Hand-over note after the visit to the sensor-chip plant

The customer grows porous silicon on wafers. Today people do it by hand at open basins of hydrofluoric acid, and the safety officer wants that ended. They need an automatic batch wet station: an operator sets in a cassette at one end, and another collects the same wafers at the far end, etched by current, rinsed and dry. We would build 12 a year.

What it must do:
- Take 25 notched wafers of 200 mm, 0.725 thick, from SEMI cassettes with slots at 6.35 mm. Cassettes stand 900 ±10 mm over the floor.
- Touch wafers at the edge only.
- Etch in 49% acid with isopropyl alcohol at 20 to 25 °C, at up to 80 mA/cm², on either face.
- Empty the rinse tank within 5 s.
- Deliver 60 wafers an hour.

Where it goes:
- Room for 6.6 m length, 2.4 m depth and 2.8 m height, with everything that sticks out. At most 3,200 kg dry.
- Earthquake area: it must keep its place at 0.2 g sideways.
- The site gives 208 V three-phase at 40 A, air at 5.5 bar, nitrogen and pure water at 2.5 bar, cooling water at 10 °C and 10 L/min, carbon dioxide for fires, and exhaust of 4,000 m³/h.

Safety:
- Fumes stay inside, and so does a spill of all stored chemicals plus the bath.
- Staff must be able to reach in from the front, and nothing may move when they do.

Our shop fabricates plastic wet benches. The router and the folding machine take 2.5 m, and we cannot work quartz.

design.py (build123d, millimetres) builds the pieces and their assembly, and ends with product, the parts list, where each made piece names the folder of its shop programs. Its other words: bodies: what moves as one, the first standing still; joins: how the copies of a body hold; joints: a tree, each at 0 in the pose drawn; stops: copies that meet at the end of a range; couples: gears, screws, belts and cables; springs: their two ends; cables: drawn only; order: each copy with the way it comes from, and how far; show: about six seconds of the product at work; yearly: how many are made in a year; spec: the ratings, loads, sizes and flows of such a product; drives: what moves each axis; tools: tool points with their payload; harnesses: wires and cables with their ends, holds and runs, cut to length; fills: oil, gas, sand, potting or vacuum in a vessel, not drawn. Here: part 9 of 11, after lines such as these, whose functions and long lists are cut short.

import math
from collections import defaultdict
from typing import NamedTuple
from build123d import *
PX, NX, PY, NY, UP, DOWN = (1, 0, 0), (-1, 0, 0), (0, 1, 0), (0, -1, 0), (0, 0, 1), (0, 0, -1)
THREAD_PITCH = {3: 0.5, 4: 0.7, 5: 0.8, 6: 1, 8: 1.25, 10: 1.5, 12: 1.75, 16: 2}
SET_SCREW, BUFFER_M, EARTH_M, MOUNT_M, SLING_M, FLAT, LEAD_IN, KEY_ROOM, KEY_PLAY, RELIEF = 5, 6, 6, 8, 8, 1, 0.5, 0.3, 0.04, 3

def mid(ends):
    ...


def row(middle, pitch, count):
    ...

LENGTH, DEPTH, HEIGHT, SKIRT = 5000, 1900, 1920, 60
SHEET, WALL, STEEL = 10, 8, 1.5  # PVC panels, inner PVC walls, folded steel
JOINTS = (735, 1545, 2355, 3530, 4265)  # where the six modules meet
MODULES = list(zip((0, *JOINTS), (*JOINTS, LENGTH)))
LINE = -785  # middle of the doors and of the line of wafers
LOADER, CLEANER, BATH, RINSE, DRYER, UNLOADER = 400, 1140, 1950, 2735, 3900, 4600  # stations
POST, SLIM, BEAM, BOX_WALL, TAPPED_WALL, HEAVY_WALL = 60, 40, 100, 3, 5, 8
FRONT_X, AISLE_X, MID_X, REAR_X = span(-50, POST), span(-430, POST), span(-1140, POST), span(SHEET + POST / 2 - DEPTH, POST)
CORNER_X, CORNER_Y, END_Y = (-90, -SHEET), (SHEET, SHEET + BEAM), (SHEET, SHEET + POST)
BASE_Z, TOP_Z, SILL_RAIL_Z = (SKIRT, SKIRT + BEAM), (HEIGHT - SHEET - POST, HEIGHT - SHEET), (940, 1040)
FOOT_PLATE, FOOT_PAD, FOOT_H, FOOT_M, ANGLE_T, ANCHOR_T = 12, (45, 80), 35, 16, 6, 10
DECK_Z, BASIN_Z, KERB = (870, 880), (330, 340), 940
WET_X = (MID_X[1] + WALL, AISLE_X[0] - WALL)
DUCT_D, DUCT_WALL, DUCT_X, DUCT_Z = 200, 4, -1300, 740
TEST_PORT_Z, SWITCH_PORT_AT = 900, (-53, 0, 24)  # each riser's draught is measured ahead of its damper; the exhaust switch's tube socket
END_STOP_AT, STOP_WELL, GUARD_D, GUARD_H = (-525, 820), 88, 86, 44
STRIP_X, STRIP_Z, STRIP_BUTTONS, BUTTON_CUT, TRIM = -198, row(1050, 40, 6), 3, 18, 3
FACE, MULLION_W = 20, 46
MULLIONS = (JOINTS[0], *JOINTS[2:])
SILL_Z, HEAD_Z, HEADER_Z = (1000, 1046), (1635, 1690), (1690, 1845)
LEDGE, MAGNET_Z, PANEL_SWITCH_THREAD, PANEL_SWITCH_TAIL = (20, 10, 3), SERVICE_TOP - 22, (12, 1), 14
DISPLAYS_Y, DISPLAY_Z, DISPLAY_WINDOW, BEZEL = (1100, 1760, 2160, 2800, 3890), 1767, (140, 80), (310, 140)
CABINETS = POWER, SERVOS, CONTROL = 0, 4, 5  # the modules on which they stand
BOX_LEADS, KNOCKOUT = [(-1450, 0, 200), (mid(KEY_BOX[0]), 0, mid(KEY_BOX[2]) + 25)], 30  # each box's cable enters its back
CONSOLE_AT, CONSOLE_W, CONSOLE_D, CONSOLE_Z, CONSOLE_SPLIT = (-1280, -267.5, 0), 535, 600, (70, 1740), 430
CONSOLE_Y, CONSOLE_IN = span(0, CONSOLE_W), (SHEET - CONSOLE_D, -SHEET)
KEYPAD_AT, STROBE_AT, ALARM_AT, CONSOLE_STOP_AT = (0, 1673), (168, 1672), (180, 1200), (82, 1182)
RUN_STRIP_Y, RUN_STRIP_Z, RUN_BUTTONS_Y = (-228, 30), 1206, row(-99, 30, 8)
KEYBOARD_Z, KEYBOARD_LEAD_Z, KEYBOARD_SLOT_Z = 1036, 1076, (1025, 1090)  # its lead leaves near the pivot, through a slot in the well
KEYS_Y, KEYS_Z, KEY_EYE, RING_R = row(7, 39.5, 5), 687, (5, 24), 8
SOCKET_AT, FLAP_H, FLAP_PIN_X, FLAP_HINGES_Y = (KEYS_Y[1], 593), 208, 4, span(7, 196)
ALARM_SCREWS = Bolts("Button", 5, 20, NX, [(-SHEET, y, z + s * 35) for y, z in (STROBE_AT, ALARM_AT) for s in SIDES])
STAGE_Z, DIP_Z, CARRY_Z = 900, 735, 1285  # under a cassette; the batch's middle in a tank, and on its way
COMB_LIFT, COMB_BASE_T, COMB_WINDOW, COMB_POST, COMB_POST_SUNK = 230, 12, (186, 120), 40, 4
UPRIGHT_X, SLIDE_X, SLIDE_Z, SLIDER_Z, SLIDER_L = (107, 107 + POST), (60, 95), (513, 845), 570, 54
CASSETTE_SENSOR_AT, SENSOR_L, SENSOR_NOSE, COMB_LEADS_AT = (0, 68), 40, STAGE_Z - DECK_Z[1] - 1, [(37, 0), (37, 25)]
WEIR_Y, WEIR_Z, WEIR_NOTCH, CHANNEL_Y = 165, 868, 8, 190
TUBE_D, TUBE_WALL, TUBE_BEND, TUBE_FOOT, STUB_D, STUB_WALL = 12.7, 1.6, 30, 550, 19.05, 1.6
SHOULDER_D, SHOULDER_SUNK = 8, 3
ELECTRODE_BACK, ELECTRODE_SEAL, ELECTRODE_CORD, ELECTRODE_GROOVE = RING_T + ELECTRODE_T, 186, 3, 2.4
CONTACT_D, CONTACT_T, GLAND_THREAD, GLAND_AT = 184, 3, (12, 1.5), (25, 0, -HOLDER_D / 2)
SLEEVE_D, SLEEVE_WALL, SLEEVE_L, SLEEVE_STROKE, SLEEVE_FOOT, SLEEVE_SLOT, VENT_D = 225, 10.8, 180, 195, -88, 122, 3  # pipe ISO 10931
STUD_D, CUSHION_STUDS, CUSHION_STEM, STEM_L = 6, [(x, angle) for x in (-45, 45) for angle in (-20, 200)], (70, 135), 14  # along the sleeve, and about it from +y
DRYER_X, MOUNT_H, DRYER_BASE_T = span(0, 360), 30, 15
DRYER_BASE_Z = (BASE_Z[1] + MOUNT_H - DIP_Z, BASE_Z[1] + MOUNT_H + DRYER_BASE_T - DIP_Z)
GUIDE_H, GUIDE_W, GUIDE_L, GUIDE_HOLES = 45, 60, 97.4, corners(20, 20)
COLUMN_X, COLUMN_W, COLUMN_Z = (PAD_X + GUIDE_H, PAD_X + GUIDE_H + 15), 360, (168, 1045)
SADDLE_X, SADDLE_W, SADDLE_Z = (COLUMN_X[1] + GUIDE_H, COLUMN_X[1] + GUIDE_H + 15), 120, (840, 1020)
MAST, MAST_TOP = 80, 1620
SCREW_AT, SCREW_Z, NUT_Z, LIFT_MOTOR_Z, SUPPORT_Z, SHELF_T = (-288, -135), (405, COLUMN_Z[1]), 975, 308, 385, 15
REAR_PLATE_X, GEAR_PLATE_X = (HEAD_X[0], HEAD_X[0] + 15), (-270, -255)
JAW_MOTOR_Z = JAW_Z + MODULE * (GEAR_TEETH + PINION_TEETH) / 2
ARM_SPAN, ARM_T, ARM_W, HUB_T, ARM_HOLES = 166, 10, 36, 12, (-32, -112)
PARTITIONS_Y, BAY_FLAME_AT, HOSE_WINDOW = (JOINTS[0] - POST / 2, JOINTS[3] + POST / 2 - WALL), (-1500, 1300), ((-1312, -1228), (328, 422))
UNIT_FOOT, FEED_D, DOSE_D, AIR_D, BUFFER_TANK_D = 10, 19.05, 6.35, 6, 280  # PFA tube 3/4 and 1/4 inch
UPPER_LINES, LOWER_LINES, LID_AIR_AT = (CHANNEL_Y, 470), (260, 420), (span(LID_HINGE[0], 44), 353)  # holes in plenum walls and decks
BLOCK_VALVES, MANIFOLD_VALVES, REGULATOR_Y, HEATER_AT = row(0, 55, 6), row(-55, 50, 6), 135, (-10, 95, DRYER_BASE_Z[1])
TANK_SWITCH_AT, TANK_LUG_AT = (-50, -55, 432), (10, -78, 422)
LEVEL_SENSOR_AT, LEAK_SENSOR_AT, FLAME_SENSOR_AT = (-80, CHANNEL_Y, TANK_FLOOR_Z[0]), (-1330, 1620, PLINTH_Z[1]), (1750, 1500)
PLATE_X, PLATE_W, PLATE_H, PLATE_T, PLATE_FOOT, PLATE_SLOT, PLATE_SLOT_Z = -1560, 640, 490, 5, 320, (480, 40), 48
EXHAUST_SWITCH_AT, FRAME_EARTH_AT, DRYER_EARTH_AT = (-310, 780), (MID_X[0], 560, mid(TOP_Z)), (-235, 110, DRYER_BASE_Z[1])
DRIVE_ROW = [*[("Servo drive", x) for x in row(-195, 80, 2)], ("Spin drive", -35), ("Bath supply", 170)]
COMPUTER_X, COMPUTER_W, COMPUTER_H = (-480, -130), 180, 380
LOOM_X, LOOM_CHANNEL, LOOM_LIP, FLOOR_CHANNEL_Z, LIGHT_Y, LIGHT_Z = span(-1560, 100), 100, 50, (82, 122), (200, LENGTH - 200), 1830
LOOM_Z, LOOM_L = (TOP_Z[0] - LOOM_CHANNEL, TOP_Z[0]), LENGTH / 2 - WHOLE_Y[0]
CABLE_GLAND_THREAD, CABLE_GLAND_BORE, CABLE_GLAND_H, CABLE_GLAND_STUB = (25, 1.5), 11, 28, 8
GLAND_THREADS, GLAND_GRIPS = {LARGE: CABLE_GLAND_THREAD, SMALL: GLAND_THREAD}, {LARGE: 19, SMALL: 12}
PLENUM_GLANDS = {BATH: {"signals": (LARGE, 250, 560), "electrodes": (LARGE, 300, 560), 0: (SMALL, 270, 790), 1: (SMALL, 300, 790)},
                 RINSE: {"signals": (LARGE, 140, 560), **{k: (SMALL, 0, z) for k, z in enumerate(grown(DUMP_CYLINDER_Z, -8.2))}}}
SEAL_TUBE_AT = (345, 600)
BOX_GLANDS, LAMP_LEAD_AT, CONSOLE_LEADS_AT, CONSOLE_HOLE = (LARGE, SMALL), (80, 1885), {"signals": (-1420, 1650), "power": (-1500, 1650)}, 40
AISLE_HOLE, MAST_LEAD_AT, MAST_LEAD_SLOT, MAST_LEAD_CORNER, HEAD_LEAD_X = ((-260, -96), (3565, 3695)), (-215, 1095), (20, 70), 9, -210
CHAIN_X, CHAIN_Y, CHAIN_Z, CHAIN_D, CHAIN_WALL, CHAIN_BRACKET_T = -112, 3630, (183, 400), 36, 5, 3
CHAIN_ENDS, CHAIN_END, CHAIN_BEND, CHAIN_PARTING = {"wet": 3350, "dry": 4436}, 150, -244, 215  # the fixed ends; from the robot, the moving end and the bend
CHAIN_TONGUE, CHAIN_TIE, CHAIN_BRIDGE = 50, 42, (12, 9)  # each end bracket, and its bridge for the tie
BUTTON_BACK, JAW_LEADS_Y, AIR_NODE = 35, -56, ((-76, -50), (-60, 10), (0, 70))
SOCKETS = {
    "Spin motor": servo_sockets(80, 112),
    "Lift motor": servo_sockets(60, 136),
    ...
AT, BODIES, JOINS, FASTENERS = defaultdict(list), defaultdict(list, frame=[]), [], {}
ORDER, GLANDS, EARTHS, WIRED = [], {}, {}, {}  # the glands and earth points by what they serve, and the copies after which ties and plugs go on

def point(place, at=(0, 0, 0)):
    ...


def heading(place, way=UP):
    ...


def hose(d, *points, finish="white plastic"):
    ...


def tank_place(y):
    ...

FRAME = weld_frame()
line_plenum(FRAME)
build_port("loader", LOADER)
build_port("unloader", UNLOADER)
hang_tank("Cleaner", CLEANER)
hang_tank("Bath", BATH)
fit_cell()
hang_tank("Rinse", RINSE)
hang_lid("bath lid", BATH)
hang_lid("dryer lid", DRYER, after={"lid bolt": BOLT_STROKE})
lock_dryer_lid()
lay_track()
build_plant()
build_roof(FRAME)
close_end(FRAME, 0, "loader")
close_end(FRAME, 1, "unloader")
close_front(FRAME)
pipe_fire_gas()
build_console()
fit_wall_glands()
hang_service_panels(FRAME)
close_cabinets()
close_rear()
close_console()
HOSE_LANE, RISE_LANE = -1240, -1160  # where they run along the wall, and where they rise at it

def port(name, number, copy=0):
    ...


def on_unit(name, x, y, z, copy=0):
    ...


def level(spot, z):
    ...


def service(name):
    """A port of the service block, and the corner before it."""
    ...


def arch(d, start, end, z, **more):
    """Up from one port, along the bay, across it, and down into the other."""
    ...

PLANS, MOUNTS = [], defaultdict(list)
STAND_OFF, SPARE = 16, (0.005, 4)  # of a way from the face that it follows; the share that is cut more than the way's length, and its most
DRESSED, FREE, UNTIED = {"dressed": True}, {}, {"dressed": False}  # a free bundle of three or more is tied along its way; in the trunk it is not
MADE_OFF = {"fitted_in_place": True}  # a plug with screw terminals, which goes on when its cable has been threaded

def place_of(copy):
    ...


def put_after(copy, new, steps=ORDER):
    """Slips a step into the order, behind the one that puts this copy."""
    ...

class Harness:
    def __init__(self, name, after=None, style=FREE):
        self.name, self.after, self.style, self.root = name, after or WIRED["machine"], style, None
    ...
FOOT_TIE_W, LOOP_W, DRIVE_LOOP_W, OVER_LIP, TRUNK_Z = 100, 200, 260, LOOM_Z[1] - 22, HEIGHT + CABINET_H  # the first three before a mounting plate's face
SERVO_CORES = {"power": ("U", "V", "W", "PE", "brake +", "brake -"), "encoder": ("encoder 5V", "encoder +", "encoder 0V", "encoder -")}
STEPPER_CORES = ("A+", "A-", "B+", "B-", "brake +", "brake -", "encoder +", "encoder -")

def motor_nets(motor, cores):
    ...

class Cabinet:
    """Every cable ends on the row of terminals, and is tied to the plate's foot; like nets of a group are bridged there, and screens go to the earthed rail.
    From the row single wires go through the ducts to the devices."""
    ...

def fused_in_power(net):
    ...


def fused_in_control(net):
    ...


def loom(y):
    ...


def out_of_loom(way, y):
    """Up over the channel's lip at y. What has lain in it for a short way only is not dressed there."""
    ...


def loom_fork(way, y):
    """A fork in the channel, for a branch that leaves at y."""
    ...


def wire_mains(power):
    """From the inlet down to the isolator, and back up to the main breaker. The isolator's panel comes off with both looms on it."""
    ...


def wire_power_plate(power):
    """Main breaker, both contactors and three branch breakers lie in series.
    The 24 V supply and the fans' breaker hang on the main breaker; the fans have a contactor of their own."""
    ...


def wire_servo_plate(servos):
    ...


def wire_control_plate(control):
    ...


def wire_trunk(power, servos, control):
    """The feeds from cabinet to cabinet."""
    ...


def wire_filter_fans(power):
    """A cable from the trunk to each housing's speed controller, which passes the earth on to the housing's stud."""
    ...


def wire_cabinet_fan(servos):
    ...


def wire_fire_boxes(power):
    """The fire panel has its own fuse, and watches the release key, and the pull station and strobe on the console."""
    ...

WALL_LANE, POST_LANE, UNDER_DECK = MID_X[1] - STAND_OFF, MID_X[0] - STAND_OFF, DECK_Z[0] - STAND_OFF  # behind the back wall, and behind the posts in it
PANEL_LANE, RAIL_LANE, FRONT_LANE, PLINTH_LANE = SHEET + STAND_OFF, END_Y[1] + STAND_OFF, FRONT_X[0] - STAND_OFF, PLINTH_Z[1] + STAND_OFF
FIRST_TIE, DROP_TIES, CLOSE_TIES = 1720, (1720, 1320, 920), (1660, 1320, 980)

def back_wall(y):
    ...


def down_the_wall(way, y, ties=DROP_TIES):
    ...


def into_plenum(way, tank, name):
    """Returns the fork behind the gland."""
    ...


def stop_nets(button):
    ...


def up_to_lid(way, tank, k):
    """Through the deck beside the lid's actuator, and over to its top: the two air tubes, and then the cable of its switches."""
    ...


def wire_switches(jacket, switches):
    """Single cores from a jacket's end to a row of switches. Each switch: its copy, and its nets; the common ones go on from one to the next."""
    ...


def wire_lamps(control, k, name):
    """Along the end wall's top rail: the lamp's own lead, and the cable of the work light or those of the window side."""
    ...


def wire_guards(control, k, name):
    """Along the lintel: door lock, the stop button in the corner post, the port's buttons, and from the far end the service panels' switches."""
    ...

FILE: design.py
def wire_port(control, k, name, blocks):
    """Under the deck: cassette sensor, stop button, and the loader's comb."""
    harness, n, y, supply = Harness(f"{name.capitalize()} port"), k + 1, (LOADER, UNLOADER)[k], f"24V {name}"
    start, deck = control.start(harness, blocks), f"End deck-{n}"
    if k:
        way = control.below_roof(start, FIRST_TIE + 110).seen_from((0, LENGTH, 0), -1).to(WALL_LANE, 220).down(back_wall(y), NX, *DROP_TIES)
    else:
        way = down_the_wall(control.into_loom(start, 7, -1), 220)
    first = way.to(z=DECK_Z[0] - 60).to(x=-1060).to(x=-1020, z=UNDER_DECK).to(x=-980).tie(deck, DOWN)
    way = first.seen_from((LINE, y, 0)).to(x=-160).to(y=(0, 120)[k])
    way = way if k else way.tie(deck, DOWN)
    way.to(y=CASSETTE_SENSOR_AT[1]).to(z=790).to(x=0).feed(f"Cassette sensor-{n}", "3x0.25", (supply, None, "0V", f"{name} cassette"))
    second = first.to(x=-720).tie(deck, DOWN)
    second.to(x=END_STOP_AT[0], z=END_STOP_AT[1]).feed(f"Stop button body-{n}", "4x0.25", stop_nets(n))
    if not k:
        wire_comb(second.seen_from((LINE, y, 0)), supply)


def wire_comb(way, supply):
    """The leads of notch motor and wafer counter hang in a loop from the upright to the comb's post."""
    x, post = mid(UPRIGHT_X), -COMB_POST / 2 - 6
    fixed = way.to(x=x).to(y=-POST / 2 - STAND_OFF).down("Comb upright-1", NY, 780, after=WIRED["bulkheads"])
    moving = fixed.laid({"cover": "spiral"}).to(y=-60, z=590).to(x=0).to(y=post - 12, z=660).to(y=post, z=700).hold("tie", tie="Comb post-1")  # round the post: no cement holds on it
    fork = moving.to(z=725).to(COMB_LEADS_AT[0][0], -25, 765).to(y=0, z=795).to(z=810).fork()
    fork.feed("Notch motor-1", "2x0.25 robot", ("notch +", None, "notch -"), 0.15)
    fork.to(z=820).to(y=COMB_LEADS_AT[1][1], z=845).feed("Wafer counter-1", "4x0.25 robot", (supply, "counter ready", "0V", "counter link"), 0.2)


def along_the_front(way, goal, x, z, host, face=NX, **more):
    """Behind the posts, with a tie on each that the way must go round, and on the host between them."""
    posts = {y: f"Upper front post-{n}" for n, y in enumerate(MULLIONS, 1) if goal + 70 < y < way.at.Y - 70 and x != FRONT_LANE}
    for y in (*reversed(posts), goal):
        start, spans = way.at.Y, math.ceil((way.at.Y - y) / 320)
        for n in range(1, spans):
            way = way.to(x, round(start + (y - start) * n / spans), z).tie(host, face, NY, **more)
        if y != goal:
            way = way.to(FRONT_LANE, y, z).tie(posts[y], NX, NY)
    return way


def daisy_chain(name, way, copies, kind, nets, amps, *lane, **more):
    """From the far end along the window side, with a ready-made cable from unit to unit. The last unit has its terminating plug."""
    def clear_of(end, toward):
        if "screened" not in kind:
            return end.via(end.at + end.along * 35)
        return end.via(end.at + end.along * 46, end.at + end.along * 18 + Vector(0, 80 * toward, 0))  # the station bus turns away under the fire gas pipe

    for n, copy in enumerate(copies):
        if n:
            way = clear_of(Harness(f"{name} {n}").socket(copies[n - 1], "out"), -1)
        end = clear_of(way.harness.socket(copy, "in", **({} if n else MADE_OFF)), 1)
        way.harness.cable(way.harness.root, along_the_front(way, end.at.Y, *lane, **more).meet(end), kind, nets(n), amps)


def wire_front(corner):
    under_rail = TOP_Z[0] - STAND_OFF
    daisy_chain("Station bus", corner.to(x=-270).to(FRONT_LANE - 20, 170, under_rail).seen_from(), [f"Station panel-{n}" for n in range(len(DISPLAYS_Y), 0, -1)],
                "4x0.25 screened twisted-pair", lambda n: (None, "24V front", "0V", "station bus H", "station bus L"), 0.45,
                FRONT_X[0] + 15, under_rail, "Front top rail-1", DOWN, after=WIRED["decks"])
    for n in range(1, len(DISPLAYS_Y) + 1):
        buttons = Harness(f"Station buttons {n}", style=DRESSED)
        plug = buttons.socket(f"Station panel-{n}", "buttons")
        fork = plug.to(x=-80).to(y=plug.at.Y + 30).fork()
        for j, pin in ((2 * n, 2), (2 * n - 1, 3)):
            end = buttons.socket(f"Dark button-{j}")
            fork.meet(end.to(x=-75))
            buttons.wire(f"station {n} common", (plug.node, 1) if pin == 2 else (f"Dark button-{j + 1}", 1), (end.node, 1), 0.25)
            buttons.wire(f"station button {j}", (plug.node, pin), (end.node, 2), 0.25)
    panes = [f"Pane switch-{n}" for n in sorted(range(1, len(AT["Pane switch"]) + 1), key=lambda n: -AT["Pane switch"][n - 1].position.Y)]
    way = corner.to(x=-270).to(CORNER_X[0] - STAND_OFF, 94, 1862).down("Unloader corner post-1", NX, 1810).seen_from().to(z=1700)
    daisy_chain("Pane switches", way, panes, "4x0.25", lambda n: (f"pane A{n}" if n else "guard A2", "guard A3", f"pane B{n}" if n else "guard B2", "guard B3"), 0.05,
                -FACE - STAND_OFF, HEAD_Z[1] - 12, "Head track-1")


def to_probe(way, tank, name, bulkhead, *ys):
    """Along the plenum's wall and its near bulkhead, clear of the pipes."""
    early, z = {"after": WIRED["decks"]}, 530
    way = way.to(x=WET_X[0] + 85).to(y=way.at.Y - 60).to(WET_X[0] + STAND_OFF, way.at.Y - 150, z)
    for y in ys:
        way = way.to(y=tank + y).tie(f"{name} plenum wall-1", PX, **early)
    way = way.to(y=JOINTS[bulkhead - 1] + SHEET / 2 + STAND_OFF)
    return way.to(x=-980).tie(f"Bulkhead-{bulkhead}", PY, **early).to(x=-680).tie(f"Bulkhead-{bulkhead}", PY, **early).to(x=-585)


def wire_bath(control):
    """Sensors that stand in acid fumes come with FEP leads, and have no plug in the plenum."""
    bath, y = Harness("Bath"), BATH + PLENUM_GLANDS[BATH]["signals"][1]
    inside = into_plenum(down_the_wall(control.into_loom(control.start(bath, 5), 2, -1), y), BATH, "signals")
    level, probe, leak = (place_of(copy).position for copy in ("Level sensor-1", "Temperature probe-1", "Leak sensor-1"))
    inside.to(x=-1030).to(z=395).to(leak.X, leak.Y).feed("Leak sensor-1", "4x0.25 FEP", ("leak +", "leak link", "leak 0V", "leak"))
    inside.to(x=-1020).to(x=-950, z=505).to(level.X, level.Y).feed("Level sensor-1", "4x0.25 screened FEP", ("bath level +", None, "bath level 0V", "bath level"))
    to_probe(inside, BATH, "Bath", 2, 30, -220).to(y=probe.Y - 70, z=495).to(probe.X, probe.Y).feed("Temperature probe-1", "4x0.25 screened FEP", [f"Pt100 {n}" for n in range(1, 5)])
    way = inside.to(x=-1030).to(-1000, JOINTS[2] - SHEET / 2 - STAND_OFF, 630).to(z=700).tie("Bulkhead-3", NY, after=WIRED["decks"])
    up_to_lid(way.to(z=730), BATH, 2).feed("Lid actuator-1", "3x0.25 FEP", ("24V bath", None, "bath lid open", "bath lid shut"), **MADE_OFF)


def wire_rinse(control):
    rinse, y = Harness("Rinse"), RINSE + PLENUM_GLANDS[RINSE]["signals"][1]
    inside = into_plenum(down_the_wall(control.into_loom(control.start(rinse, 2), 8, -1), y), RINSE, "signals")
    level, probe = (place_of(copy).position for copy in ("Level sensor-2", "Resistivity probe-1"))
    inside.to(x=-1030).to(x=-980, z=505).to(level.X, level.Y).feed("Level sensor-2", "4x0.25 screened FEP", ("24V rinse", None, "0V", "rinse level"))
    to_probe(inside, RINSE, "Rinse", 3, -70, -220).to(y=probe.Y - 70, z=495).to(probe.X, probe.Y).feed("Resistivity probe-1", "4x0.25 screened FEP", ("24V rinse", None, "0V", "resistivity"))


def wire_plant(control):
    plant = Harness("Plant")
    fork, flame = loom_fork(control.into_loom(control.start(plant, 15), 1, -1), 3130), place_of("Flame sensor-2").position
    way = out_of_loom(fork, 3130).to(x=WALL_LANE - 90).to(x=WALL_LANE, z=FIRST_TIE + 60).down(back_wall(3130), NX, FIRST_TIE)
    way.to(z=1650).to(-1280, flame.Y, 1600).to(z=flame.Z).feed("Flame sensor-2", "4x0.25", ("flame 1 +", "flame link", "flame 1 0V", "flame 1"))
    fork, sleeve = loom_fork(fork, 2420), point(place_of("Sleeve cylinder-1"), SOCKETS["Sleeve cylinder"]["plug"].at)
    way = out_of_loom(fork, JOINTS[2]).to(x=POST_LANE).down("Post-3", NX, FIRST_TIE, 1300, 880)
    way.to(z=810).to(*sleeve[:2], 770).feed("Sleeve cylinder-1", "3x0.25", ("24V plant", None, "sleeve parked", "sleeve shut"))
    way = out_of_loom(fork, 2420).to(x=LOOM_X[1] + 60).to(z=LOOM_Z[0] - 60).to(LOOM_X[0] - 100, JOINTS[2]).to(x=REAR_X[1] + STAND_OFF, z=1620).down("Post-8", PX, 1550, 1200, 850, 500)
    for socket, kind, nets, amps in (("power", "2x0.5", ("safe C", None, "0V", None), 0.85), ("bus", "4x0.25 screened twisted-pair", (None, "24V plant", "0V", "valve bus H", "valve bus L"), 0.1)):
        way.to(z=440).to(*point(place_of("Air terminal-1"), SOCKETS["Air terminal"][socket].at)[:2], 380).feed("Air terminal-1", kind, nets, amps, socket)

    fork = loom_fork(fork, JOINTS[1])
    upper = out_of_loom(fork, JOINTS[1]).to(x=POST_LANE).down("Post-2", NX, FIRST_TIE)
    flame, hydrogen, exhaust = (place_of(copy).position for copy in ("Flame sensor-1", "Hydrogen sensor-1", "Exhaust switch-1"))
    upper.to(z=1660).to(-1280, flame.Y, 1600).to(z=flame.Z).feed("Flame sensor-1", "4x0.25", ("flame 1 +", "flame 1 +", "flame 1 0V", "flame link"))
    middle = upper.down("Post-2", NX, 1330, 960)
    middle.to(z=900).to(-1280, hydrogen.Y - 50, 880).to(y=hydrogen.Y, z=hydrogen.Z).feed("Hydrogen sensor-1", "3x0.25", ("hydrogen +", None, "hydrogen 0V", "hydrogen"), 0.1)
    middle.to(z=880).to(-1270, exhaust.Y - 50, 820).to(y=exhaust.Y, z=exhaust.Z).feed("Exhaust switch-1", "4x0.25", ("exhaust +", "exhaust", "24V plant", "fans on"), 0.2)
    lower = middle.down("Post-2", NX, 660)
    cooler, leak = on_unit("Bath cooler", *SOCKETS["Bath cooler"]["plug"].at), LEAK_SENSOR_AT
    lower.to(z=600).to(*cooler[:2]).feed("Bath cooler-1", "3x0.25", ("24V plant", None, "0V", "cooler valve"), 0.2)
    lower.to(z=600).to(*leak[:2], 570).feed("Leak sensor-2", "4x0.25 FEP", ("leak +", "leak +", "leak 0V", "leak link"))

    def pump(way, n):
        way.to(*on_unit("Metering pump", *SOCKETS["Metering pump"]["plug"].at, n - 1)[:2], 570).feed(f"Metering pump-{n}", "4x0.5", ("safe C", f"pump {n} pulse", "0V", f"pump {n} stroke"), 0.85)

    pump(lower.to(z=600), 2)
    y, fork = PARTITIONS_Y[0] + WALL + STAND_OFF, loom_fork(fork, 830)
    upper = out_of_loom(fork, 830).to(x=-1420).to(y=y, z=1760).down("Partition-2", PY, 1650, 1300, 950)
    pump(upper.down("Partition-2", PY, 620).to(z=570), 1)
    switch = on_unit("Buffer tank", *TANK_SWITCH_AT)
    upper.to(z=850).to(x=-1600).tie("Partition-2", PY).to(x=switch[0] + 30).to(switch[0], switch[1], 780).feed("Buffer tank-1", "2x0.25", ("24V plant", None, None, "acid low"))
    way = out_of_loom(fork, 600).to(x=-1420).to(y=PARTITIONS_Y[0] - STAND_OFF, z=1720).down("Partition-2", NY, 1560)
    way.to(z=1500).to(BAY_FLAME_AT[0], 540, 1400).to(z=BAY_FLAME_AT[1]).feed("Flame sensor-3", "3x0.25", ("flame 2 +", None, "flame 2 0V", "flame 2"))


def wire_solvent_switch(control):
    """The intrinsically safe circuit passes the row of terminals by, and runs outside the channel, on its back."""
    safe, x, z = Harness("Solvent switch"), LOOM_X[0] - STAND_OFF, LOOM_Z[0] + 20
    way = safe.socket("Controller-1", "safe input").to(x=PLATE_X - LOOP_W)
    way = control.to_foot(way, -265).via(control.spot(-265, 21, 60), control.spot(-342, 35, 50), control.spot(-342, 35, -70)).to(DUCT_X, mid(MODULES[CONTROL]) + 43, HEIGHT + 50)
    way = way.to(z=LOOM_Z[0] - STAND_OFF).to(x=LOOM_X[1] - 30).tie(loom(way.at.Y), DOWN).to(x=x - 10).to(x, way.at.Y - 120, z)
    for y in (*row(4060, 360, 3)[::-1], *row(2220, 380, 7)[::-1]):
        way = way.to(y=y).tie(loom(y), NX, NY)
    way = way.to(y=1010).to(-1720, PARTITIONS_Y[0] + WALL + STAND_OFF, 1660).down("Partition-2", PY, 1560, 1230, 900)
    way.to(z=830).to(*on_unit("Solvent tank", *TANK_SWITCH_AT)[:2], 780).feed("Solvent tank-1", "2x0.25 screened light blue", ("solvent +", None, None, "solvent -"), 0.01)


def from_drive(servos, harness, drive, motors, u):
    """Each motor's two cables go down to one tie on the plate's foot. Returns it, and their plugs."""
    starts = {(motor, which): harness.socket(drive, f"{motor} {which}") for motor in motors for which in SERVO_CORES}
    first, *others = (start.to(x=PLATE_X - DRIVE_LOOP_W - 12 * (n // 2)).to(z=HEIGHT + 150) for n, start in enumerate(starts.values()))
    tie = servos.to_foot(first, u)
    for way in others:
        tie.turned().to(x=PLATE_X - LOOP_W).meet(way)
    return tie, {key: start.node for key, start in starts.items()}


def wire_dryer(power, servos, control):
    dryer, y = Harness("Dryer"), DRYER + 265
    tie = down_the_wall(control.into_loom(control.start(dryer, 4), 9, -1), y, CLOSE_TIES)
    union = point(place_of("Vane union-1"), SOCKETS["Vane union"]["plug"].at)
    tie.to(z=860).to(union[0], DRYER + 130, union[2]).feed("Vane union-1", "3x0.25", ("24V dryer", None, "retainer parked", "retainer locked"))
    under = tie.to(z=810).to(x=-1080)
    under.to(*point(place_of("Ioniser-1"), (110, 0, 40))).feed("Ioniser-1", "3x0.25", ("ioniser on", None, "0V", "ioniser sound"), 0.1, after=WIRED["bulkheads"])
    up_to_lid(tie.to(z=790), DRYER, 2).feed("Lid actuator-2", "3x0.25 FEP", ("24V dryer", None, "dryer lid open", "dryer lid shut"), **MADE_OFF)
    lock = point(place_of("Lid lock-1"), SOCKETS["Lid lock"]["plug"].at)
    way = under.to(x=-940, z=UNDER_DECK).to(x=-880).tie("Dryer deck-1", DOWN, after=WIRED["decks"]).to(x=-600).tie("Dryer deck-1", DOWN, after=WIRED["decks"])
    way.to(x=lock[0]).to(y=lock[1], z=800).feed("Lid lock-1", "3x0.25 FEP", ("24V dryer", None, None, "lid bolt shot"))

    heater = Harness("Gas heater")
    way = out_of_loom(power.into_loom(power.start(heater, 4), 5, 1), JOINTS[4]).to(x=POST_LANE).down("Post-5", NX, FIRST_TIE, 1290, 860, 430)
    way.to(z=320).to(y=DRYER + 270, z=260).to(x=point(place_of("Gas heater-1"), SOCKETS["Gas heater"]["plug"].at)[0]).feed("Gas heater-1", "3x1.5", ("L3 heater", "L1 heater", "PE"), 2.4)

    spin, lane = Harness("Spin motor"), PARTITIONS_Y[1] + WALL + STAND_OFF
    way, starts = from_drive(servos, spin, "Spin drive-1", ["spin"], -35)
    way = servos.below_roof(way).to(-1370, lane + 130).to(y=lane, z=1760).down("Partition-1", PY, 1650, 1200, 750, 350)
    way = way.to(z=230).to(-1250, DRYER - 130, 240).to(x=-1170, z=DIP_Z + DRYER_BASE_Z[1] + STAND_OFF).to(x=-1105).tie("Dryer base-1", UP)  # the dryer shakes on its mounts
    for which, kind, amps in (("power", "4x0.75 screened", 4.2), ("encoder", "4x0.25 screened twisted-pair", 0.1)):
        end = spin.socket("Spin motor-1", which)
        spin.cable(starts["spin", which], way.to(x=end.at.X - 25).meet(end.to(z=235)), kind, motor_nets("spin", SERVO_CORES[which][:4]), amps)


def wire_robot(servos, robot, y, n):
    """Six cables cross under the aisle, and roll in the chain. The two for the jaws hang in a loop beside the mast, and climb inside it."""
    harness, column, partition = Harness(f"{robot.capitalize()} robot"), f"Column-{n}", PARTITIONS_Y[1] + WALL + STAND_OFF
    open_column, open_aisle = {"after": WIRED[robot]}, {"after": WIRED["chain", robot]}
    tie, starts = from_drive(servos, harness, f"Servo drive-{n}", ("travel", "lift"), DRIVE_ROW[n - 1][1] + 10 * (n == 1))
    jaws = tie.turned().to(x=PLATE_X - LOOP_W).meet(harness.socket("Stepper driver-1", n - 1).to(x=PLATE_X - LOOP_W))
    x, lane = -1225 + 35 * (n - 1), CHAIN_Y + 40 * n - 60
    way = servos.below_roof(tie).to(x, partition + 130).to(y=partition, z=1750).down("Partition-1", PY, 1650, 1270, 890, 510)
    way = way.to(z=440).to(x + 20, lane, 250).to(x=-1040, z=220).to(x=-960, z=FLOOR_CHANNEL_Z[0] + BOX_WALL + STAND_OFF).to(x=-880).tie("Floor channel-1", UP, after=WIRED["frame"])
    way = way.to(x=-290).laid({**DRESSED, "in": "Floor channel-1"})
    floor, end = BASE_Z[1] + 5 + STAND_OFF, CHAIN_ENDS[robot] + CHAIN_TIE
    if robot == "wet":
        way = way.to(CHAIN_X, CHAIN_Y - 50, CHAIN_Z[0])
    else:
        way = way.to(-158, CHAIN_Y + 60, floor)
        for at in row(4100, 300, 3):
            way = way.to(y=at).tie("Aisle floor-2", UP, **open_aisle)
        way = way.to(y=4480).to(-240, 4580).to(y=4680).to(x=CHAIN_X, z=CHAIN_Z[0])
    fixed = way.to(y=end).hold("tie", NY, tie="Long chain-1" if robot == "wet" else "Short chain-1", **open_aisle)
    moving = fixed.laid({"chain": True}).seen_from((0, y, 0)).to(y=CHAIN_END + CHAIN_TIE, z=CHAIN_Z[1]).hold("tie", NY, tie=f"Chain loop-{n}").turned()
    harness.runs[-1]["length"] = end - y + CHAIN_END + CHAIN_TIE - 2 * CHAIN_BEND + math.pi * (CHAIN_Z[1] - CHAIN_Z[0]) / 2
    harness.runs[-1]["ways"] = [None, None]
    foot = moving.to(y=280).to(x=COLUMN_X[1] + STAND_OFF, z=LIFT_MOTOR_Z - 92).to(y=150).tie(column, PX, **open_column)
    for which, kind, amps in (("power", "6x0.75 screened chain", (2.6, 2.6, 2.6, 0, 0.3, 0.3)), ("encoder", "4x0.25 screened chain", 0.1)):
        travel, lift = (harness.socket(f"{motor} motor-{n}", which) for motor in ("Travel", "Lift"))
        for motor, end in (("travel", moving.to(y=315).meet(travel.seen_from((0, y, 0)).to(y=315))), ("lift", foot.to(y=110).meet(lift.seen_from((0, y, 0)).to(y=30)))):
            harness.cable(starts[motor, which], end, kind, motor_nets(f"{robot} {motor}", SERVO_CORES[which]), amps)
    way = foot.to(y=72).to(z=400).tie(column, PX, **open_column).to(z=600).tie(column, PX, **open_column).to(z=710).to(y=166).down(column, PX, 620, **open_column)
    x, beside = MAST_LEAD_AT[0], MAST / 2 + STAND_OFF
    mast = way.to(z=500).to(x, beside).to(z=SADDLE_Z[0] + 15).tie(f"Mast-{n}", PY, **open_column).to(z=1010).tie(f"Mast-{n}", PY, **open_column)
    way = mast.to(z=MAST_LEAD_AT[1] - 35).to(HEAD_LEAD_X, 0, MAST_LEAD_AT[1] + 75).through(GLANDS[robot])
    fork, nets = way.to(z=JAW_MOTOR_Z - 45).to(HEAD_LEAD_X + 8, JAW_LEADS_Y, JAW_MOTOR_Z).to(x=GEAR_PLATE_X[0] - 15).fork(), motor_nets(f"{robot} jaws", STEPPER_CORES)
    for socket, kind, first, load, clear in (("motor", "4x0.5 screened chain", 1, 1.7, 42), ("feedback", "4x0.25 screened chain", 5, (0.3, 0.3, 0.1, 0.1), 35)):
        end = harness.socket(f"Jaw motor-{n}", socket, **MADE_OFF, **open_column)
        harness.cable(jaws, fork.meet(end.via(end.at + end.along * clear)), kind, nets[first - 1:first + 3], load, first)


def wire_comb_slides(servos):
    for k, (name, y) in enumerate((("loader", LOADER), ("unloader", UNLOADER))):
        harness, s = Harness(f"{name.capitalize()} comb"), 1 - 2 * k
        way = servos.to_foot(harness.socket("Stepper driver-2", k).to(x=PLATE_X - LOOP_W), 205 + 22 * k)
        way = down_the_wall(servos.into_loom(way, 4, -s), y + 170 * s).seen_from((0, y, 0), s)
        way = way.to(z=820).to(-1050, JOINTS[0] - LOADER - SHEET / 2 - STAND_OFF, 680).down(f"Bulkhead-{1 + 4 * k}", NY, 580, after=WIRED["bulkheads"])
        way.to(z=SLIDE_Z[0] - 63).to(-900, 0).feed(f"Comb slide-{k + 1}", "8x0.5 screened", motor_nets(f"{name} comb", STEPPER_CORES), (2,) * 4 + (0.3, 0.3, 0.1, 0.1))

def wire_electrodes(servos):
    """A PTFE lead is soldered to each electrode's contact at the bench, and leaves its dry room by a gland."""
    harness, y, early = Harness("Electrodes"), BATH + PLENUM_GLANDS[BATH]["electrodes"][1], {"after": WIRED["decks"]}
    supply = harness.socket("Bath supply-1", "out")
    inside = into_plenum(down_the_wall(servos.into_loom(servos.to_foot(supply.to(z=HEIGHT + 190), 170), 10, -1), y, CLOSE_TIES), BATH, "electrodes")
    for n in (1, 2):
        holder, contact = place_of(f"Electrode holder-{n}"), f"Electrode contact-{n}"
        x = point(holder, GLAND_AT)[0]
        way = inside.to(x=-1000).to(x, BATH + 150, 535)
        if n == 1:
            way = inside.to(x=-1000).to(-930, JOINTS[2] - SHEET / 2 - STAND_OFF, 540).to(x=-860).tie("Bulkhead-3", NY, **early).to(x=-580).tie("Bulkhead-3", NY, **early)
            way = way.to(x=x - 30).to(y=BATH + 90)
        way = way.to(x, BATH, 545).through(f"Electrode gland-{n}").laid(DRESSED).to(z=DIP_Z - 25)
        end = harness.end(contact, contact, "solder", point(holder, (ELECTRODE_BACK + CONTACT_T + 3, 0, 0)), DOWN, after=contact)
        harness.wire(f"electrode {n}", (supply.node, n), (way.meet(end), 1), 10, 30, ("red", "black")[n - 1] + " PTFE")
        harness.links[-1] = harness.links[-1]._replace(d=4.6)


def wire_earths(power):
    """The frame hangs on the main earth; the dryer, which stands on rubber, and the solvent tank are bonded to the frame."""
    frame = Harness("Earth of frame")
    way = power.below_roof(power.start(frame, 6), 1840).to(MID_X[0] - 30, FRAME_EARTH_AT[1] - 170, 1870).to(MID_X[0] - 10, FRAME_EARTH_AT[1] - 90, FRAME_EARTH_AT[2])
    power.bond(way, "frame", NY, 16)
    dryer = Harness("Earth of dryer")
    start = dryer.ring("dryer bond", DOWN)
    dryer.wire("PE", (start.node, 1), (start.to(z=240).to(-1020, DRYER + 220, 230).meet(dryer.ring("dryer", PY), slack=15), 1), 6)
    tank = Harness("Earth of solvent tank")
    start = tank.ring("tank bond", PY)
    end = tank.end("tank", "Solvent tank-1", "ring M8", on_unit("Solvent tank", *TANK_LUG_AT[:2], TANK_LUG_AT[2] - 8), NY, row=list(UP))
    tank.wire("PE", (start.node, 1), (start.to(y=JOINTS[0] + 50).to(-1700, JOINTS[0] + 20, 650).meet(end, slack=15), 1), 6)


def wire_console(power, control):
    here, inner, outer, face = CONSOLE_AT, "Console inner side-1", "Console outer side-1", "Console face-1"
    lane, behind = CONSOLE_Y[1] - SHEET - STAND_OFF, -SHEET - STAND_OFF

    def into_console(way, name):
        x, z = CONSOLE_LEADS_AT[name]
        return way.to(x=x, z=z).seen_from(here).to(y=170).to(y=lane, z=z - 130).down(inner, NY, z - 200)

    def to_computer(way, socket):
        end = way.harness.socket("Computer-1", socket)
        return way.meet(end.seen_from(here).to(x=COMPUTER_X[0] - 75).to(z=330))

    signals, supply = Harness("Console signals"), "24V console"
    start = control.start(signals, 13)
    top = into_console(out_of_loom(control.into_loom(start, 3, -1), 170).to(x=-1420), "signals")
    top.to(z=1340).to(-160, *CONSOLE_STOP_AT).feed("Stop button body-5", "4x0.25", stop_nets(5))
    nets = [(supply, f"run button {n}", f"run light {n}", "0V") for n in range(1, len(RUN_BUTTONS_Y))] + [(supply, f"run button {len(RUN_BUTTONS_Y)}")]
    copies = [f"Green button-{2 * STRIP_BUTTONS + n}" for n in range(1, len(RUN_BUTTONS_Y))] + [f"Dark button-{len(AT['Dark button'])}"]
    way = top.to(z=1370).to(behind, 210, 1260).to(y=100).tie(face, NX, after="Console kick panel-1").to(y=45)
    wire_switches(way.strip("18x0.25", list(dict.fromkeys(sum(nets, ())))), list(zip(copies, nets))[::-1])
    low = top.down(inner, NY, 1180, 910)
    keys = low.to(z=880).to(behind, 190, 840).down(face, NX, 800, after="Console kick panel-1")
    switches = [(f"{name} switch-{n}", (supply, f"{name.lower()} {n}")) for n in range(len(KEYS_Y), 0, -1) for name in ("Key", "Toggle")] + [("Toggle switch-6", (supply, "toggle 6"))]
    wire_switches(keys.to(z=730).to(-115, 175, 668).to(y=125).strip("12x0.25", [supply, *[nets[1] for copy, nets in switches]]), switches)
    keys.to(z=650).to(-150, 100, SOCKET_AT[1]).to(y=SOCKET_AT[0]).feed("Pendant socket-1", "4x0.25 screened twisted-pair", (supply, "0V", "pendant bus H", "pendant bus L"), 0.2)
    computer = to_computer(low.to(z=850).to(x=-300, z=690).tie(inner, NY).to(x=-480, z=510).tie(inner, NY).to(x=-530, z=460), "network")
    network = signals.socket("Controller-1", "network", **MADE_OFF).to(x=PLATE_X - LOOP_W - 15)
    signals.cable(start.turned().to(x=PLATE_X - LOOP_W - 15).meet(network), computer, "Cat6")

    feeds = Harness("Console feeds")
    way = power.below_roof(power.start(feeds, 4), LOOM_Z[0] - STAND_OFF).to(x=-1420, y=330).to(x=CONSOLE_LEADS_AT["power"][0] - 40).to(y=230).tie(loom(230), DOWN)
    top = into_console(way.to(y=150), "power")
    top.to(z=1400).to(-200, 100).to(z=STROBE_AT[1] - 60).to(-110, *STROBE_AT).feed("Strobe-1", "2x0.5", ("alarm +", "alarm -"), 0.1)
    top.to(z=SOCKETS["Monitor"]["supply"].at[2]).to(-150, SOCKETS["Monitor"]["supply"].at[1]).feed("Monitor-1", "2x0.5", ("24V monitor", "0V"), 0.85, "supply")
    low = top.down(inner, NY, 1260)
    low.to(z=ALARM_AT[1]).to(-90, ALARM_AT[0]).feed("Pull station-1", "2x0.5", ("call +", "call -"))
    way = low.to(z=1200).to(x=-390, z=930).tie(inner, NY).to(x=-555, z=670).down(inner, NY, 560).to(z=480)
    feeds.cable(feeds.root, to_computer(way, "mains"), "3x1.5", ("L3 steady", "L1 steady", "PE"), 0.75)

    def cord(name, x, *ties):
        """From the computer's back up the outer side."""
        start = Harness(f"{name.capitalize()} cord").socket("Computer-1", name)
        way = start.seen_from(here).to(x=COMPUTER_X[0] - 70).to(z=330).to(x, -lane, 440).to(z=500).tie(outer, PY).to(z=560)
        for x, z in ties:
            way = way.to(x=x, z=z).tie(outer, PY)
        return way

    for way, copy, socket, kind in (
            (cord("screen", -560, (-440, 860), (-310, 1190)).to(x=-230, z=1388).to(-180, -100), "Monitor-1", "screen", "HDMI"),
            (cord("keypad", -520, (-400, 860), (-270, 1190), (-150, 1500)).to(x=-120, z=1580).to(-110, *KEYPAD_AT), "Keypad-1", "plug", "USB"),
            (cord("keyboard", -480, (-360, 860), (-270, 1090)).to(x=-235, z=1175).to(x=-150).tie(outer, PY).to(x=-100).to(-40 - STAND_OFF, -130).down("Tray well-1", NX, 1060)
             .to(z=960).to(-120, 0).to(z=KEYBOARD_LEAD_Z), "Keyboard-1", "plug", "USB")):
        way.harness.cable(way.harness.root, way.plug(copy, socket), kind, amps=0.1)


def pipe_air():
    """Polyurethane tube from the valve terminal's push-in fittings."""
    def valve(harness, number):
        return harness.end(f"valve {number}", "Air terminal-1", "fitting", port("Air terminal", number), UP)

    def tube(start, way, copy, socket, **more):
        start.harness.hose(start.node, way.plug(copy, socket, **more))

    arch(TUBE_D, port("Air terminal", 16), service("air"), 480)  # the main has the unions of the other lines from the site
    for number, copy, at in ((0, "Bellows pump-1", on_unit("Bellows pump", 0, 152, 175)), (1, "Valve block-1", on_unit("Valve block", 0, BLOCK_VALVES[-1], 115)),
                             *[(15 - k, f"Valve manifold-{k + 1}", on_unit("Valve manifold", -13, MANIFOLD_VALVES[0], 115, k)) for k in range(2)]):
        pilot = Harness(f"Air to {copy}")  # the pilot tubes of a block's six valves are drawn as one
        start = valve(pilot, number)
        way = start.to(z=at[2] + 50)
        if number == 1:
            way = start.to(z=330).to(-1535, 2200, 300).to(y=2100, z=PLINTH_LANE).to(y=2000).tie("Plant plinth-1", UP, after="Plant plinth-1").to(y=1900).to(at[0], at[1] + 100, at[2] + 50)
        pilot.hose(start.node, way.to(*at[:2]).meet(pilot.end("unit", copy, "fitting", at, UP)))
    sleeve, ports = Harness("Air to the sleeve"), [point(place_of("Sleeve cylinder-1"), SOCKETS["Sleeve cylinder"][k].at) for k in range(2)]
    starts, (x, y, z) = [valve(sleeve, 2 + k) for k in range(2)], ports[1]
    tie = starts[0].to(z=560).to(x - 70, y + 20, z - 15).to(x=x + 60).hold("tie", tie="Sleeve cylinder-1")
    tie.turned().to(x=x - 70).meet(starts[1].to(z=550))
    tube(starts[0], tie.to(x=ports[0][0] - 60).to(z=z + 70).to(*ports[0][:2]), "Sleeve cylinder-1", 0)
    tube(starts[1], tie.to(x=x + 110).to(z=z + 80).to(x, y), "Sleeve cylinder-1", 1)
    draught = Harness("Exhaust tube")
    start = draught.end("switch", "Exhaust switch-1", "fitting", point(place_of("Exhaust switch-1"), SWITCH_PORT_AT), heading(place_of("Exhaust switch-1"), NX))
    test_port = draught.end("riser", "Exhaust riser-2", "fitting", (DUCT_X, BATH - DUCT_D / 2, TEST_PORT_Z), NY)  # cemented into the riser
    draught.hose(start.node, start.to(z=TEST_PORT_Z).meet(test_port.to(y=BATH - 190)))

    air = Harness("Air to the stations")
    starts = [valve(air, number) for number in range(5, 14)]
    first = starts[4].to(z=340).to(x=-1570).to(x=-1520, z=PLINTH_LANE).to(x=-1450).tie("Plant plinth-1", UP)
    for start in starts[:4] + starts[5:]:
        first.turned().to(x=-1520).meet(start.to(z=340).to(x=-1580))
    post = first.to(x=-1330).to(POST_LANE - 10, JOINTS[2], 310).to(x=POST_LANE, z=400).tie("Post-3", NX, UP)
    high = post.to(z=680).tie("Post-3", NX)
    for k in range(2):
        kind, y, z = PLENUM_GLANDS[BATH][k]
        tube(starts[k], up_to_lid(high.to(z=z - 50).to(POST_LANE - 20, BATH + y, z).through(GLANDS[BATH, k]).to(x=WET_X[0] + 60), BATH, k), "Lid actuator-1", k)
    way = post.to(z=470).to(y=2430, z=560).to(WALL_LANE, 2510).to(y=2570).tie("Rinse plenum wall-1", NX)
    for k in range(2):
        z = PLENUM_GLANDS[RINSE][k][2]
        tube(starts[2 + k], way.to(y=2620).to(WALL_LANE - 70, RINSE, z).through(GLANDS[RINSE, k]), "Dump cylinder-1", k, after="Dump cylinder-1")
    way = way.to(y=2800).to(y=2870, z=500).to(y=2940).tie("Rinse plenum wall-1", NX).to(y=3300).tie("Rinse plenum wall-1", NX)
    x, lane = HOSE_WINDOW[0][0] + 30, PARTITIONS_Y[1] + WALL + STAND_OFF
    tie = way.to(y=3350).to(x, 3450, 500).to(y=3490, z=385).to(y=lane + 30).to(y=lane, z=480).to(z=600).tie("Partition-1", PY)
    for k in range(2):
        at = point(place_of("Vane union-1"), SOCKETS["Vane union"][k].at)
        tube(starts[7 + k], tie.to(z=at[2]).to(at[0], at[1] - 120), "Vane union-1", k)
    deck = tie.to(z=780).to(-1200, 3660, 820).to(x=-1085, z=UNDER_DECK).to(y=3760).tie("Dryer deck-1", DOWN)
    far = deck.to(y=4120).tie("Dryer deck-1", DOWN)
    for k in range(2):
        tube(starts[4 + k], up_to_lid(far.to(y=4160).to(LINE + LID_AIR_AT[0][k], DRYER + 300, 790), DRYER, k), "Lid actuator-2", k)
    lock = point(place_of("Lid lock-1"), SOCKETS["Lid lock"]["air"].at)
    way = tie.to(z=760).to(-1150, 3620, 820).to(x=-1050, z=UNDER_DECK).to(x=-980).tie("Dryer deck-1", DOWN).to(x=-600).tie("Dryer deck-1", DOWN)
    tube(starts[6], way.to(x=lock[0]).to(y=lock[1], z=810), "Lid lock-1", "air")

    x, z = point(tank_place(BATH))[0] + 105, WEIR_Z - WEIR_NOTCH + 3.5  # a PFA tube goes in by a fume slot and a scallop of the weir, and hangs slack to the rim seal
    stem = [("sleeve", point(AT["Rim seal"][0], (CUSHION_STEM[0], *polar(SLEEVE_D / 2 + out, CUSHION_STEM[1])))) for out in (45, STEM_L)]
    y, low = BATH + SEAL_TUBE_AT[0], SEAL_TUBE_AT[1]
    hose(DOSE_D, port("Air terminal", 4), level(port("Air terminal", 4), low), (HOSE_LANE, y, low), (x, y, low), (x, y, 500), (x, BATH - 230, 500), (x, BATH - 230, z),
         (x, BATH - 135, z), (x, BATH - 135, DIP_Z - 40), *stem)


def wire_machine():
    power, servos, control = Cabinet(POWER, "Power", fused_in_power), Cabinet(SERVOS, "Servo", first=42), Cabinet(CONTROL, "Control", fused_in_control)
    wire_mains(power)
    wire_earths(power)
    for k, name, blocks in ((1, "unloader", 3), (0, "loader", 5)):
        wire_guards(control, k, name)
        wire_lamps(control, k, name)
        wire_port(control, k, name, blocks)
    wire_bath(control)
    wire_rinse(control)
    wire_plant(control)
    wire_dryer(power, servos, control)
    wire_console(power, control)
    wire_trunk(power, servos, control)
    wire_filter_fans(power)
    wire_fire_boxes(power)
    wire_cabinet_fan(servos)
    wire_solvent_switch(control)
    wire_robot(servos, "wet", CLEANER, 1)
    wire_robot(servos, "dry", UNLOADER, 2)
    wire_comb_slides(servos)
    wire_electrodes(servos)
    pipe_air()
    wire_power_plate(power)
    wire_servo_plate(servos)
    wire_control_plate(control)
    harnesses = [harness.made_up() for harness in PLANS]
    for (copy, host, face), mounts in MOUNTS.items():
        further = {"Head track": [[0, 0, 100]], "Post": [[0, 120, 0]]}.get(host.rsplit("-", 1)[0], [])  # over the track; past the bearers
        put_after(copy, {"put": mounts, "path": [[60 * v for v in face], *further]})
    return harnesses


HARNESSES = wire_machine()


# ================================================================ what each piece is
IVORY, CREAM, PAINT, NATURAL, SMOKED = "#ebe0c6 plastic", "#e6d7ab plastic", "#e7e0c8 paint", "#f1eee4 plastic", "#4a3a48 clear"
STAINLESS, ANODISED, BLACK, WHITE, BLUE = "stainless steel", "aluminium", "black plastic", "white plastic", "#1f4596 plastic"


def made(material, finish, names):
    return {name: {"folder": name.lower().replace(" ", "_"), "material": material, "finish": finish} for name in names.split(", ")}


def bought(sold_as, *parts):
    """Each part: its name, material, finish and grams, then its threads."""
    return {name: {"bought": sold_as, "material": material, "finish": finish, "grams": grams, **({"threads": list(threads)} if threads else {})}
            for name, material, finish, grams, *threads in parts}


def thread(male, d, pitch, start, end):
    start, end = ([0, 0, p] if isinstance(p, (int, float)) else list(p) for p in (start, end))
    return {"male": male, "d": d, "pitch": pitch, "from": start, "to": end}


def threads_for(bolts, grip):
    return [thread(False, bolts.d, THREAD_PITCH[bolts.d], *([p - deep * w for p, w in zip(seat, bolts.out)] for deep in (grip, bolts.length + 2))) for seat in bolts.seats]


def box_gland_thread(k):
    x, y, z = BOX_LEADS[k]
    return thread(False, *GLAND_THREADS[BOX_GLANDS[k]], (x, y, z), (x, y - CABLE_GLAND_STUB, z))


def set_screw_thread(shaft, outside, at):
    return thread(False, 5, 0.8, (shaft / 2, 0, at), (outside / 2, 0, at))


def fastener(bolts, size):
    if bolts.kind == "PVDF":
        return {"bought": f"PVDF socket head screw {size}", "material": "PVDF", "finish": NATURAL, "grams": round(bolts.d ** 2 / 18),
                "threads": [thread(True, bolts.d, THREAD_PITCH[bolts.d], 0, -bolts.length)]}
    if bolts.kind == "Shoulder":
        return {"bought": f"PVDF shoulder screw {SHOULDER_D} x {ARM_T + SHOULDER_SUNK}, {size}", "material": "PVDF", "finish": NATURAL, "grams": 3,
                "threads": [thread(True, bolts.d, THREAD_PITCH[bolts.d], -ARM_T - SHOULDER_SUNK, -bolts.length)]}
    if bolts.kind == "Flanged":
        return {"bought": f"flanged button head socket screw {size}, stainless A4, PTFE-coated", "material": "stainless steel 316", "finish": STAINLESS,
                "grams": round(0.0055 * bolts.d ** 2 * (bolts.length + 2 * bolts.d)), "threads": [thread(True, bolts.d, THREAD_PITCH[bolts.d], 0, -bolts.length)]}
    standard = {"Cap": "ISO4762", "Button": "ISO7380", "Countersunk": "ISO10642", "Pan": "ISO7045", "Tapping": "TAPPING"}[bolts.kind]
    return {"bought": f"{standard} {size}", "finish": STAINLESS}


FOOT_THREAD = thread(True, FOOT_M, 2, FOOT_H, FOOT_H + 80)
GUIDE_THREADS = [thread(False, 8, 1.25, (x, y, GUIDE_H), (x, y, GUIDE_H - 10)) for x, y in GUIDE_HOLES]
ALARM_THREADS = [thread(False, ALARM_SCREWS.d, THREAD_PITCH[ALARM_SCREWS.d], (0, 0, z), (12, 0, z)) for z in (-35, 35)]
PIECES = {
    **made("mild steel S235", PAINT, "Front base beam, Rear base beam, Base bearer, Dryer bearer, Rear bearer, End bearer, "
           "Loader corner post, Unloader corner post, Post, End post, Lintel, Lower front post, Upper front post, "
           "Sill rail, Front top rail, Middle top rail, Rear top rail, Roof bearer, Rear roof bearer, End top rail, Loom channel, "
           "Floor channel, Track beam, Track strut, Rail pad, Rack pad, Travel stop, Comb upright, Slide pad, Foot plate, Sole bar, Panel ledge, Floor bracket"),
    **made("mild steel S235", "#6b2417 paint", "Anchor angle"),
    **made("PVC", IVORY, "Aisle floor, Service floor, Plant plinth, Long kerb, Short kerb, Aisle wall, Bulkhead, Back wall, "
           "Cleaner plenum wall, Bath plenum wall, Rinse plenum wall, Bath basin, "
           "Rinse basin, End deck, Cleaner deck, Bath deck, Rinse deck, Dryer deck, Cassette stage, Upper end panel, Lower end panel, Over door panel, "
           "Under door panel, End fascia, Door, Button strip, Corner cover, Sill track, Head track, Mullion, Front fascia, Bath header, Rinse header, "
           "Dryer header, Display bezel, End service panel, Bath service panel, Rinse service panel, Dryer service panel, Lamp bracket, "
           "Lamp cheek, Beacon bracket, Beacon cheek, Loader roof, Bath roof, Rinse roof, Dryer roof, Unloader roof, Housing keeper"),
    **made("PVC", CREAM, "Loader rear panel, Unloader rear panel, Short rear panel, Bath rear panel, Rinse rear panel, Dryer rear panel, Console face, "
           "Console kick panel, Console outer side, Console inner side, Console top, Console floor, Console back, Screen frame, Tray well, "
           "Keyboard tray, Key well"),
    **made("PVC", "grey plastic", "Drain pipe, Inlet collar, Exhaust branch, Exhaust riser, Damper spindle, Damper blade"),
    **made("PVC", "dark grey plastic", "Stop well"),
    **made("PVC", BLUE, "Run strip"),
    **made("PVC", SMOKED, "Door pane, End pane, Bath pane, Rinse pane, Dryer pane, Key flap"),
    **made("steel DC01", PAINT, "Housing end, Short housing, Medium housing, Long housing, Cabinet shell, Cabinet floor, Cabinet end, Fire panel end, Inlet end, "
           "Cabinet cover, Fan cover"),
    **made("PVC", IVORY, "Cable trunk, Trunk cap, Far aisle wall, Plenum hatch, Deck rib, Partition, Drip ledge, Key post"),
    **made("PVC", CREAM, "Isolator panel"),
    **made("aluminium 5052-H32", "#1f4596 paint", "Key panel"),
    **made("aluminium 5052-H32", ANODISED, "Mounting plate"),
    **made("PVDF", NATURAL, "Rest bar, Rest cheek, Comb base, Comb post, Notch motor plate, Cleaner floor, Bath floor, Rinse floor, Tank end, Bath end, "
           "Bath rear end, Tank side, Weir, Cell bed, Cell sleeve, Sleeve lug, Sleeve rod, Rod boss, Cylinder lantern, "
           "Tank flange, Spray bar, Blow bar, Sparger, Return stub, Electrode holder, Electrode ring, Dump plug, Dump post, Lid, Lid block, Service block"),
    **made("copper", "silver", "Electrode contact"),
    **made("PEEK", "#b9a88a plastic", "Retainer bush"),
    **made("stainless steel 316L", "#b9a88a paint", "Notch roller"),  # coated with PEEK
    **made("PVDF", NATURAL, "Jaw arm, Jaw bar"),
    **made("stainless steel 316L", STAINLESS, "Dryer base, Dryer rear wall, Dryer front wall, Dryer bowl, Dryer drain, Dryer rim, Spin motor plate, Spindle, "
           "Rotor disc, Retainer crank, Retainer shaft, Retainer pin, Gas nipple, "
           "Gas roof pipe, Gas end pipe, Gas riser"),
    **made("stainless steel 316L", "#4d5a52 paint", "Rotor bar, Retainer bar, Jaw shaft, Arm hub, Lid shaft"),  # coated with fluoropolymer
    **made("stainless steel 430", STAINLESS, "Door armature"),
    **made("stainless steel 303", STAINLESS, "Spindle housing, Spindle spacer, Spindle cap, Jaw gear, Jaw pinion"),
    **made("stainless steel 304", STAINLESS, "Belt guard, Jaw spring, Column cover, Chain bracket, Head cover"),
    **made("aluminium 6061-T6", ANODISED, "Comb arm, Column, Pinion guard, Travel dog, Motor shelf, Bearing shelf, Column cap, Saddle, Nut lug, Mast, Head base, "
           "Head rear plate, Head gear plate"),
    **made("foam", "white rubber", "Dryer gasket"),  # it is a soft silicone foam

    **{name: fastener(*entry) for name, entry in FASTENERS.items()},
    "Set screw": {"bought": "ISO4026 M5x8"},
    **bought("serrated flange nut M8, class 8, zinc plated, DIN 6923", ("Mount nut", "steel, class 8", "zinc steel", 7.9, thread(False, MOUNT_M, 1.25, 0, 8))),
    **{f"{name} bearing {ring}": {"bought": f"BEARING {size}"} for name, size in (("Spindle", 6208), ("Screw", 6002)) for ring in ("inner", "outer")},
    **bought("rigid stainless machine foot M16 x 80 with lock nut, 80 across, 1500 kg", ("Levelling foot", "stainless steel 304", STAINLESS, 710, FOOT_THREAD)),
    **bought("rigid stainless machine foot M16 x 80 with lock nut, 80 across", ("Console foot", "stainless steel 304", STAINLESS, 710, FOOT_THREAD)),
    **bought("snap-in cable grommet for hole 50, wall 2", ("Trunk bush", "PA6", BLACK, 3)),
    **bought("rubber buffer 20 x 20 with stud M6", ("Buffer", "rubber", "black rubber", 15, thread(True, 6, 1, 0, -10))),
    **bought("rubber mount 50 x 30 with two studs M8",
             ("Dryer mount", "rubber", "black rubber", 120, thread(True, 8, 1.25, 0, -10), thread(True, 8, 1.25, MOUNT_H, MOUNT_H + 26))),
    **bought("stainless butt hinge 50 x 38 x 1.5", ("Hinge fixed leaf", "stainless steel 304", STAINLESS, 17), ("Hinge moving leaf", "stainless steel 304", STAINLESS, 13)),
    **bought("snap-in flush pull 54 x 88", ("Flush pull", "ABS", "chrome", 18)),
    **bought("finger cup 14 x 50 for sliding panes", ("Pane pull", "ABS", BLACK, 2)),
    **bought("coded magnet for safety switch, flat 70 x 16, adhesive", ("Pane magnet", "ABS", WHITE, 9)),
    **bought("coded magnetic safety switch with two M8 sockets for wiring in series, two reed contacts, range 20, adhesive, 24 V", ("Pane switch", "ABS", BLACK, 45)),
    **bought("flanged plain bearing 20 x 23 x 14.5, PEEK", ("Jaw bush", "PEEK", BLACK, 3)),
    **bought("wave spring for bearing seat 80, 400 N at 3 high", ("Wave spring", "stainless steel", STAINLESS, 8)),
    **bought("PP compression coupling for pipe 50, FKM seals", ("Drain coupling", "PP", "grey plastic", 190)),
    **bought("pane knob 12 x 9", ("Pane knob", "ABS", WHITE, 1)),
    **bought("ferrite strip magnet 300 x 20 x 3", ("Panel magnet", "ferrite magnet", BLACK, 65)),
    **bought("magnetic interlock switch M12 x 1 with lock nut and two M8 sockets for wiring in series, reed contact, 24 V",
             ("Panel switch", "brass", "nickel plated", 35, thread(True, *PANEL_SWITCH_THREAD, 0, 1 - POST))),
    **bought("magnetic lock for double doors, with interlock contacts, 24 V 6 W", ("Door lock", "steel", "#3a3230 paint", 1600)),
    **bought("guard ring 86 x 44 for an emergency stop", ("Stop guard", "PA6", "#f2c010 plastic", 90)),
    **bought("emergency stop button 22 mm, 44 mm head, twist release, 2 NC, with a moulded lead", ("Stop button body", "PA6", BLACK, 35, thread(True, 22, 1.5, 3, -10)),
             ("Stop button head", "PA6", "#e03a14 plastic", 14)),
    **bought("lit push button 24 square, snap-in, green, 24 V", ("Green button", "PC", "#17472b plastic", 10)),
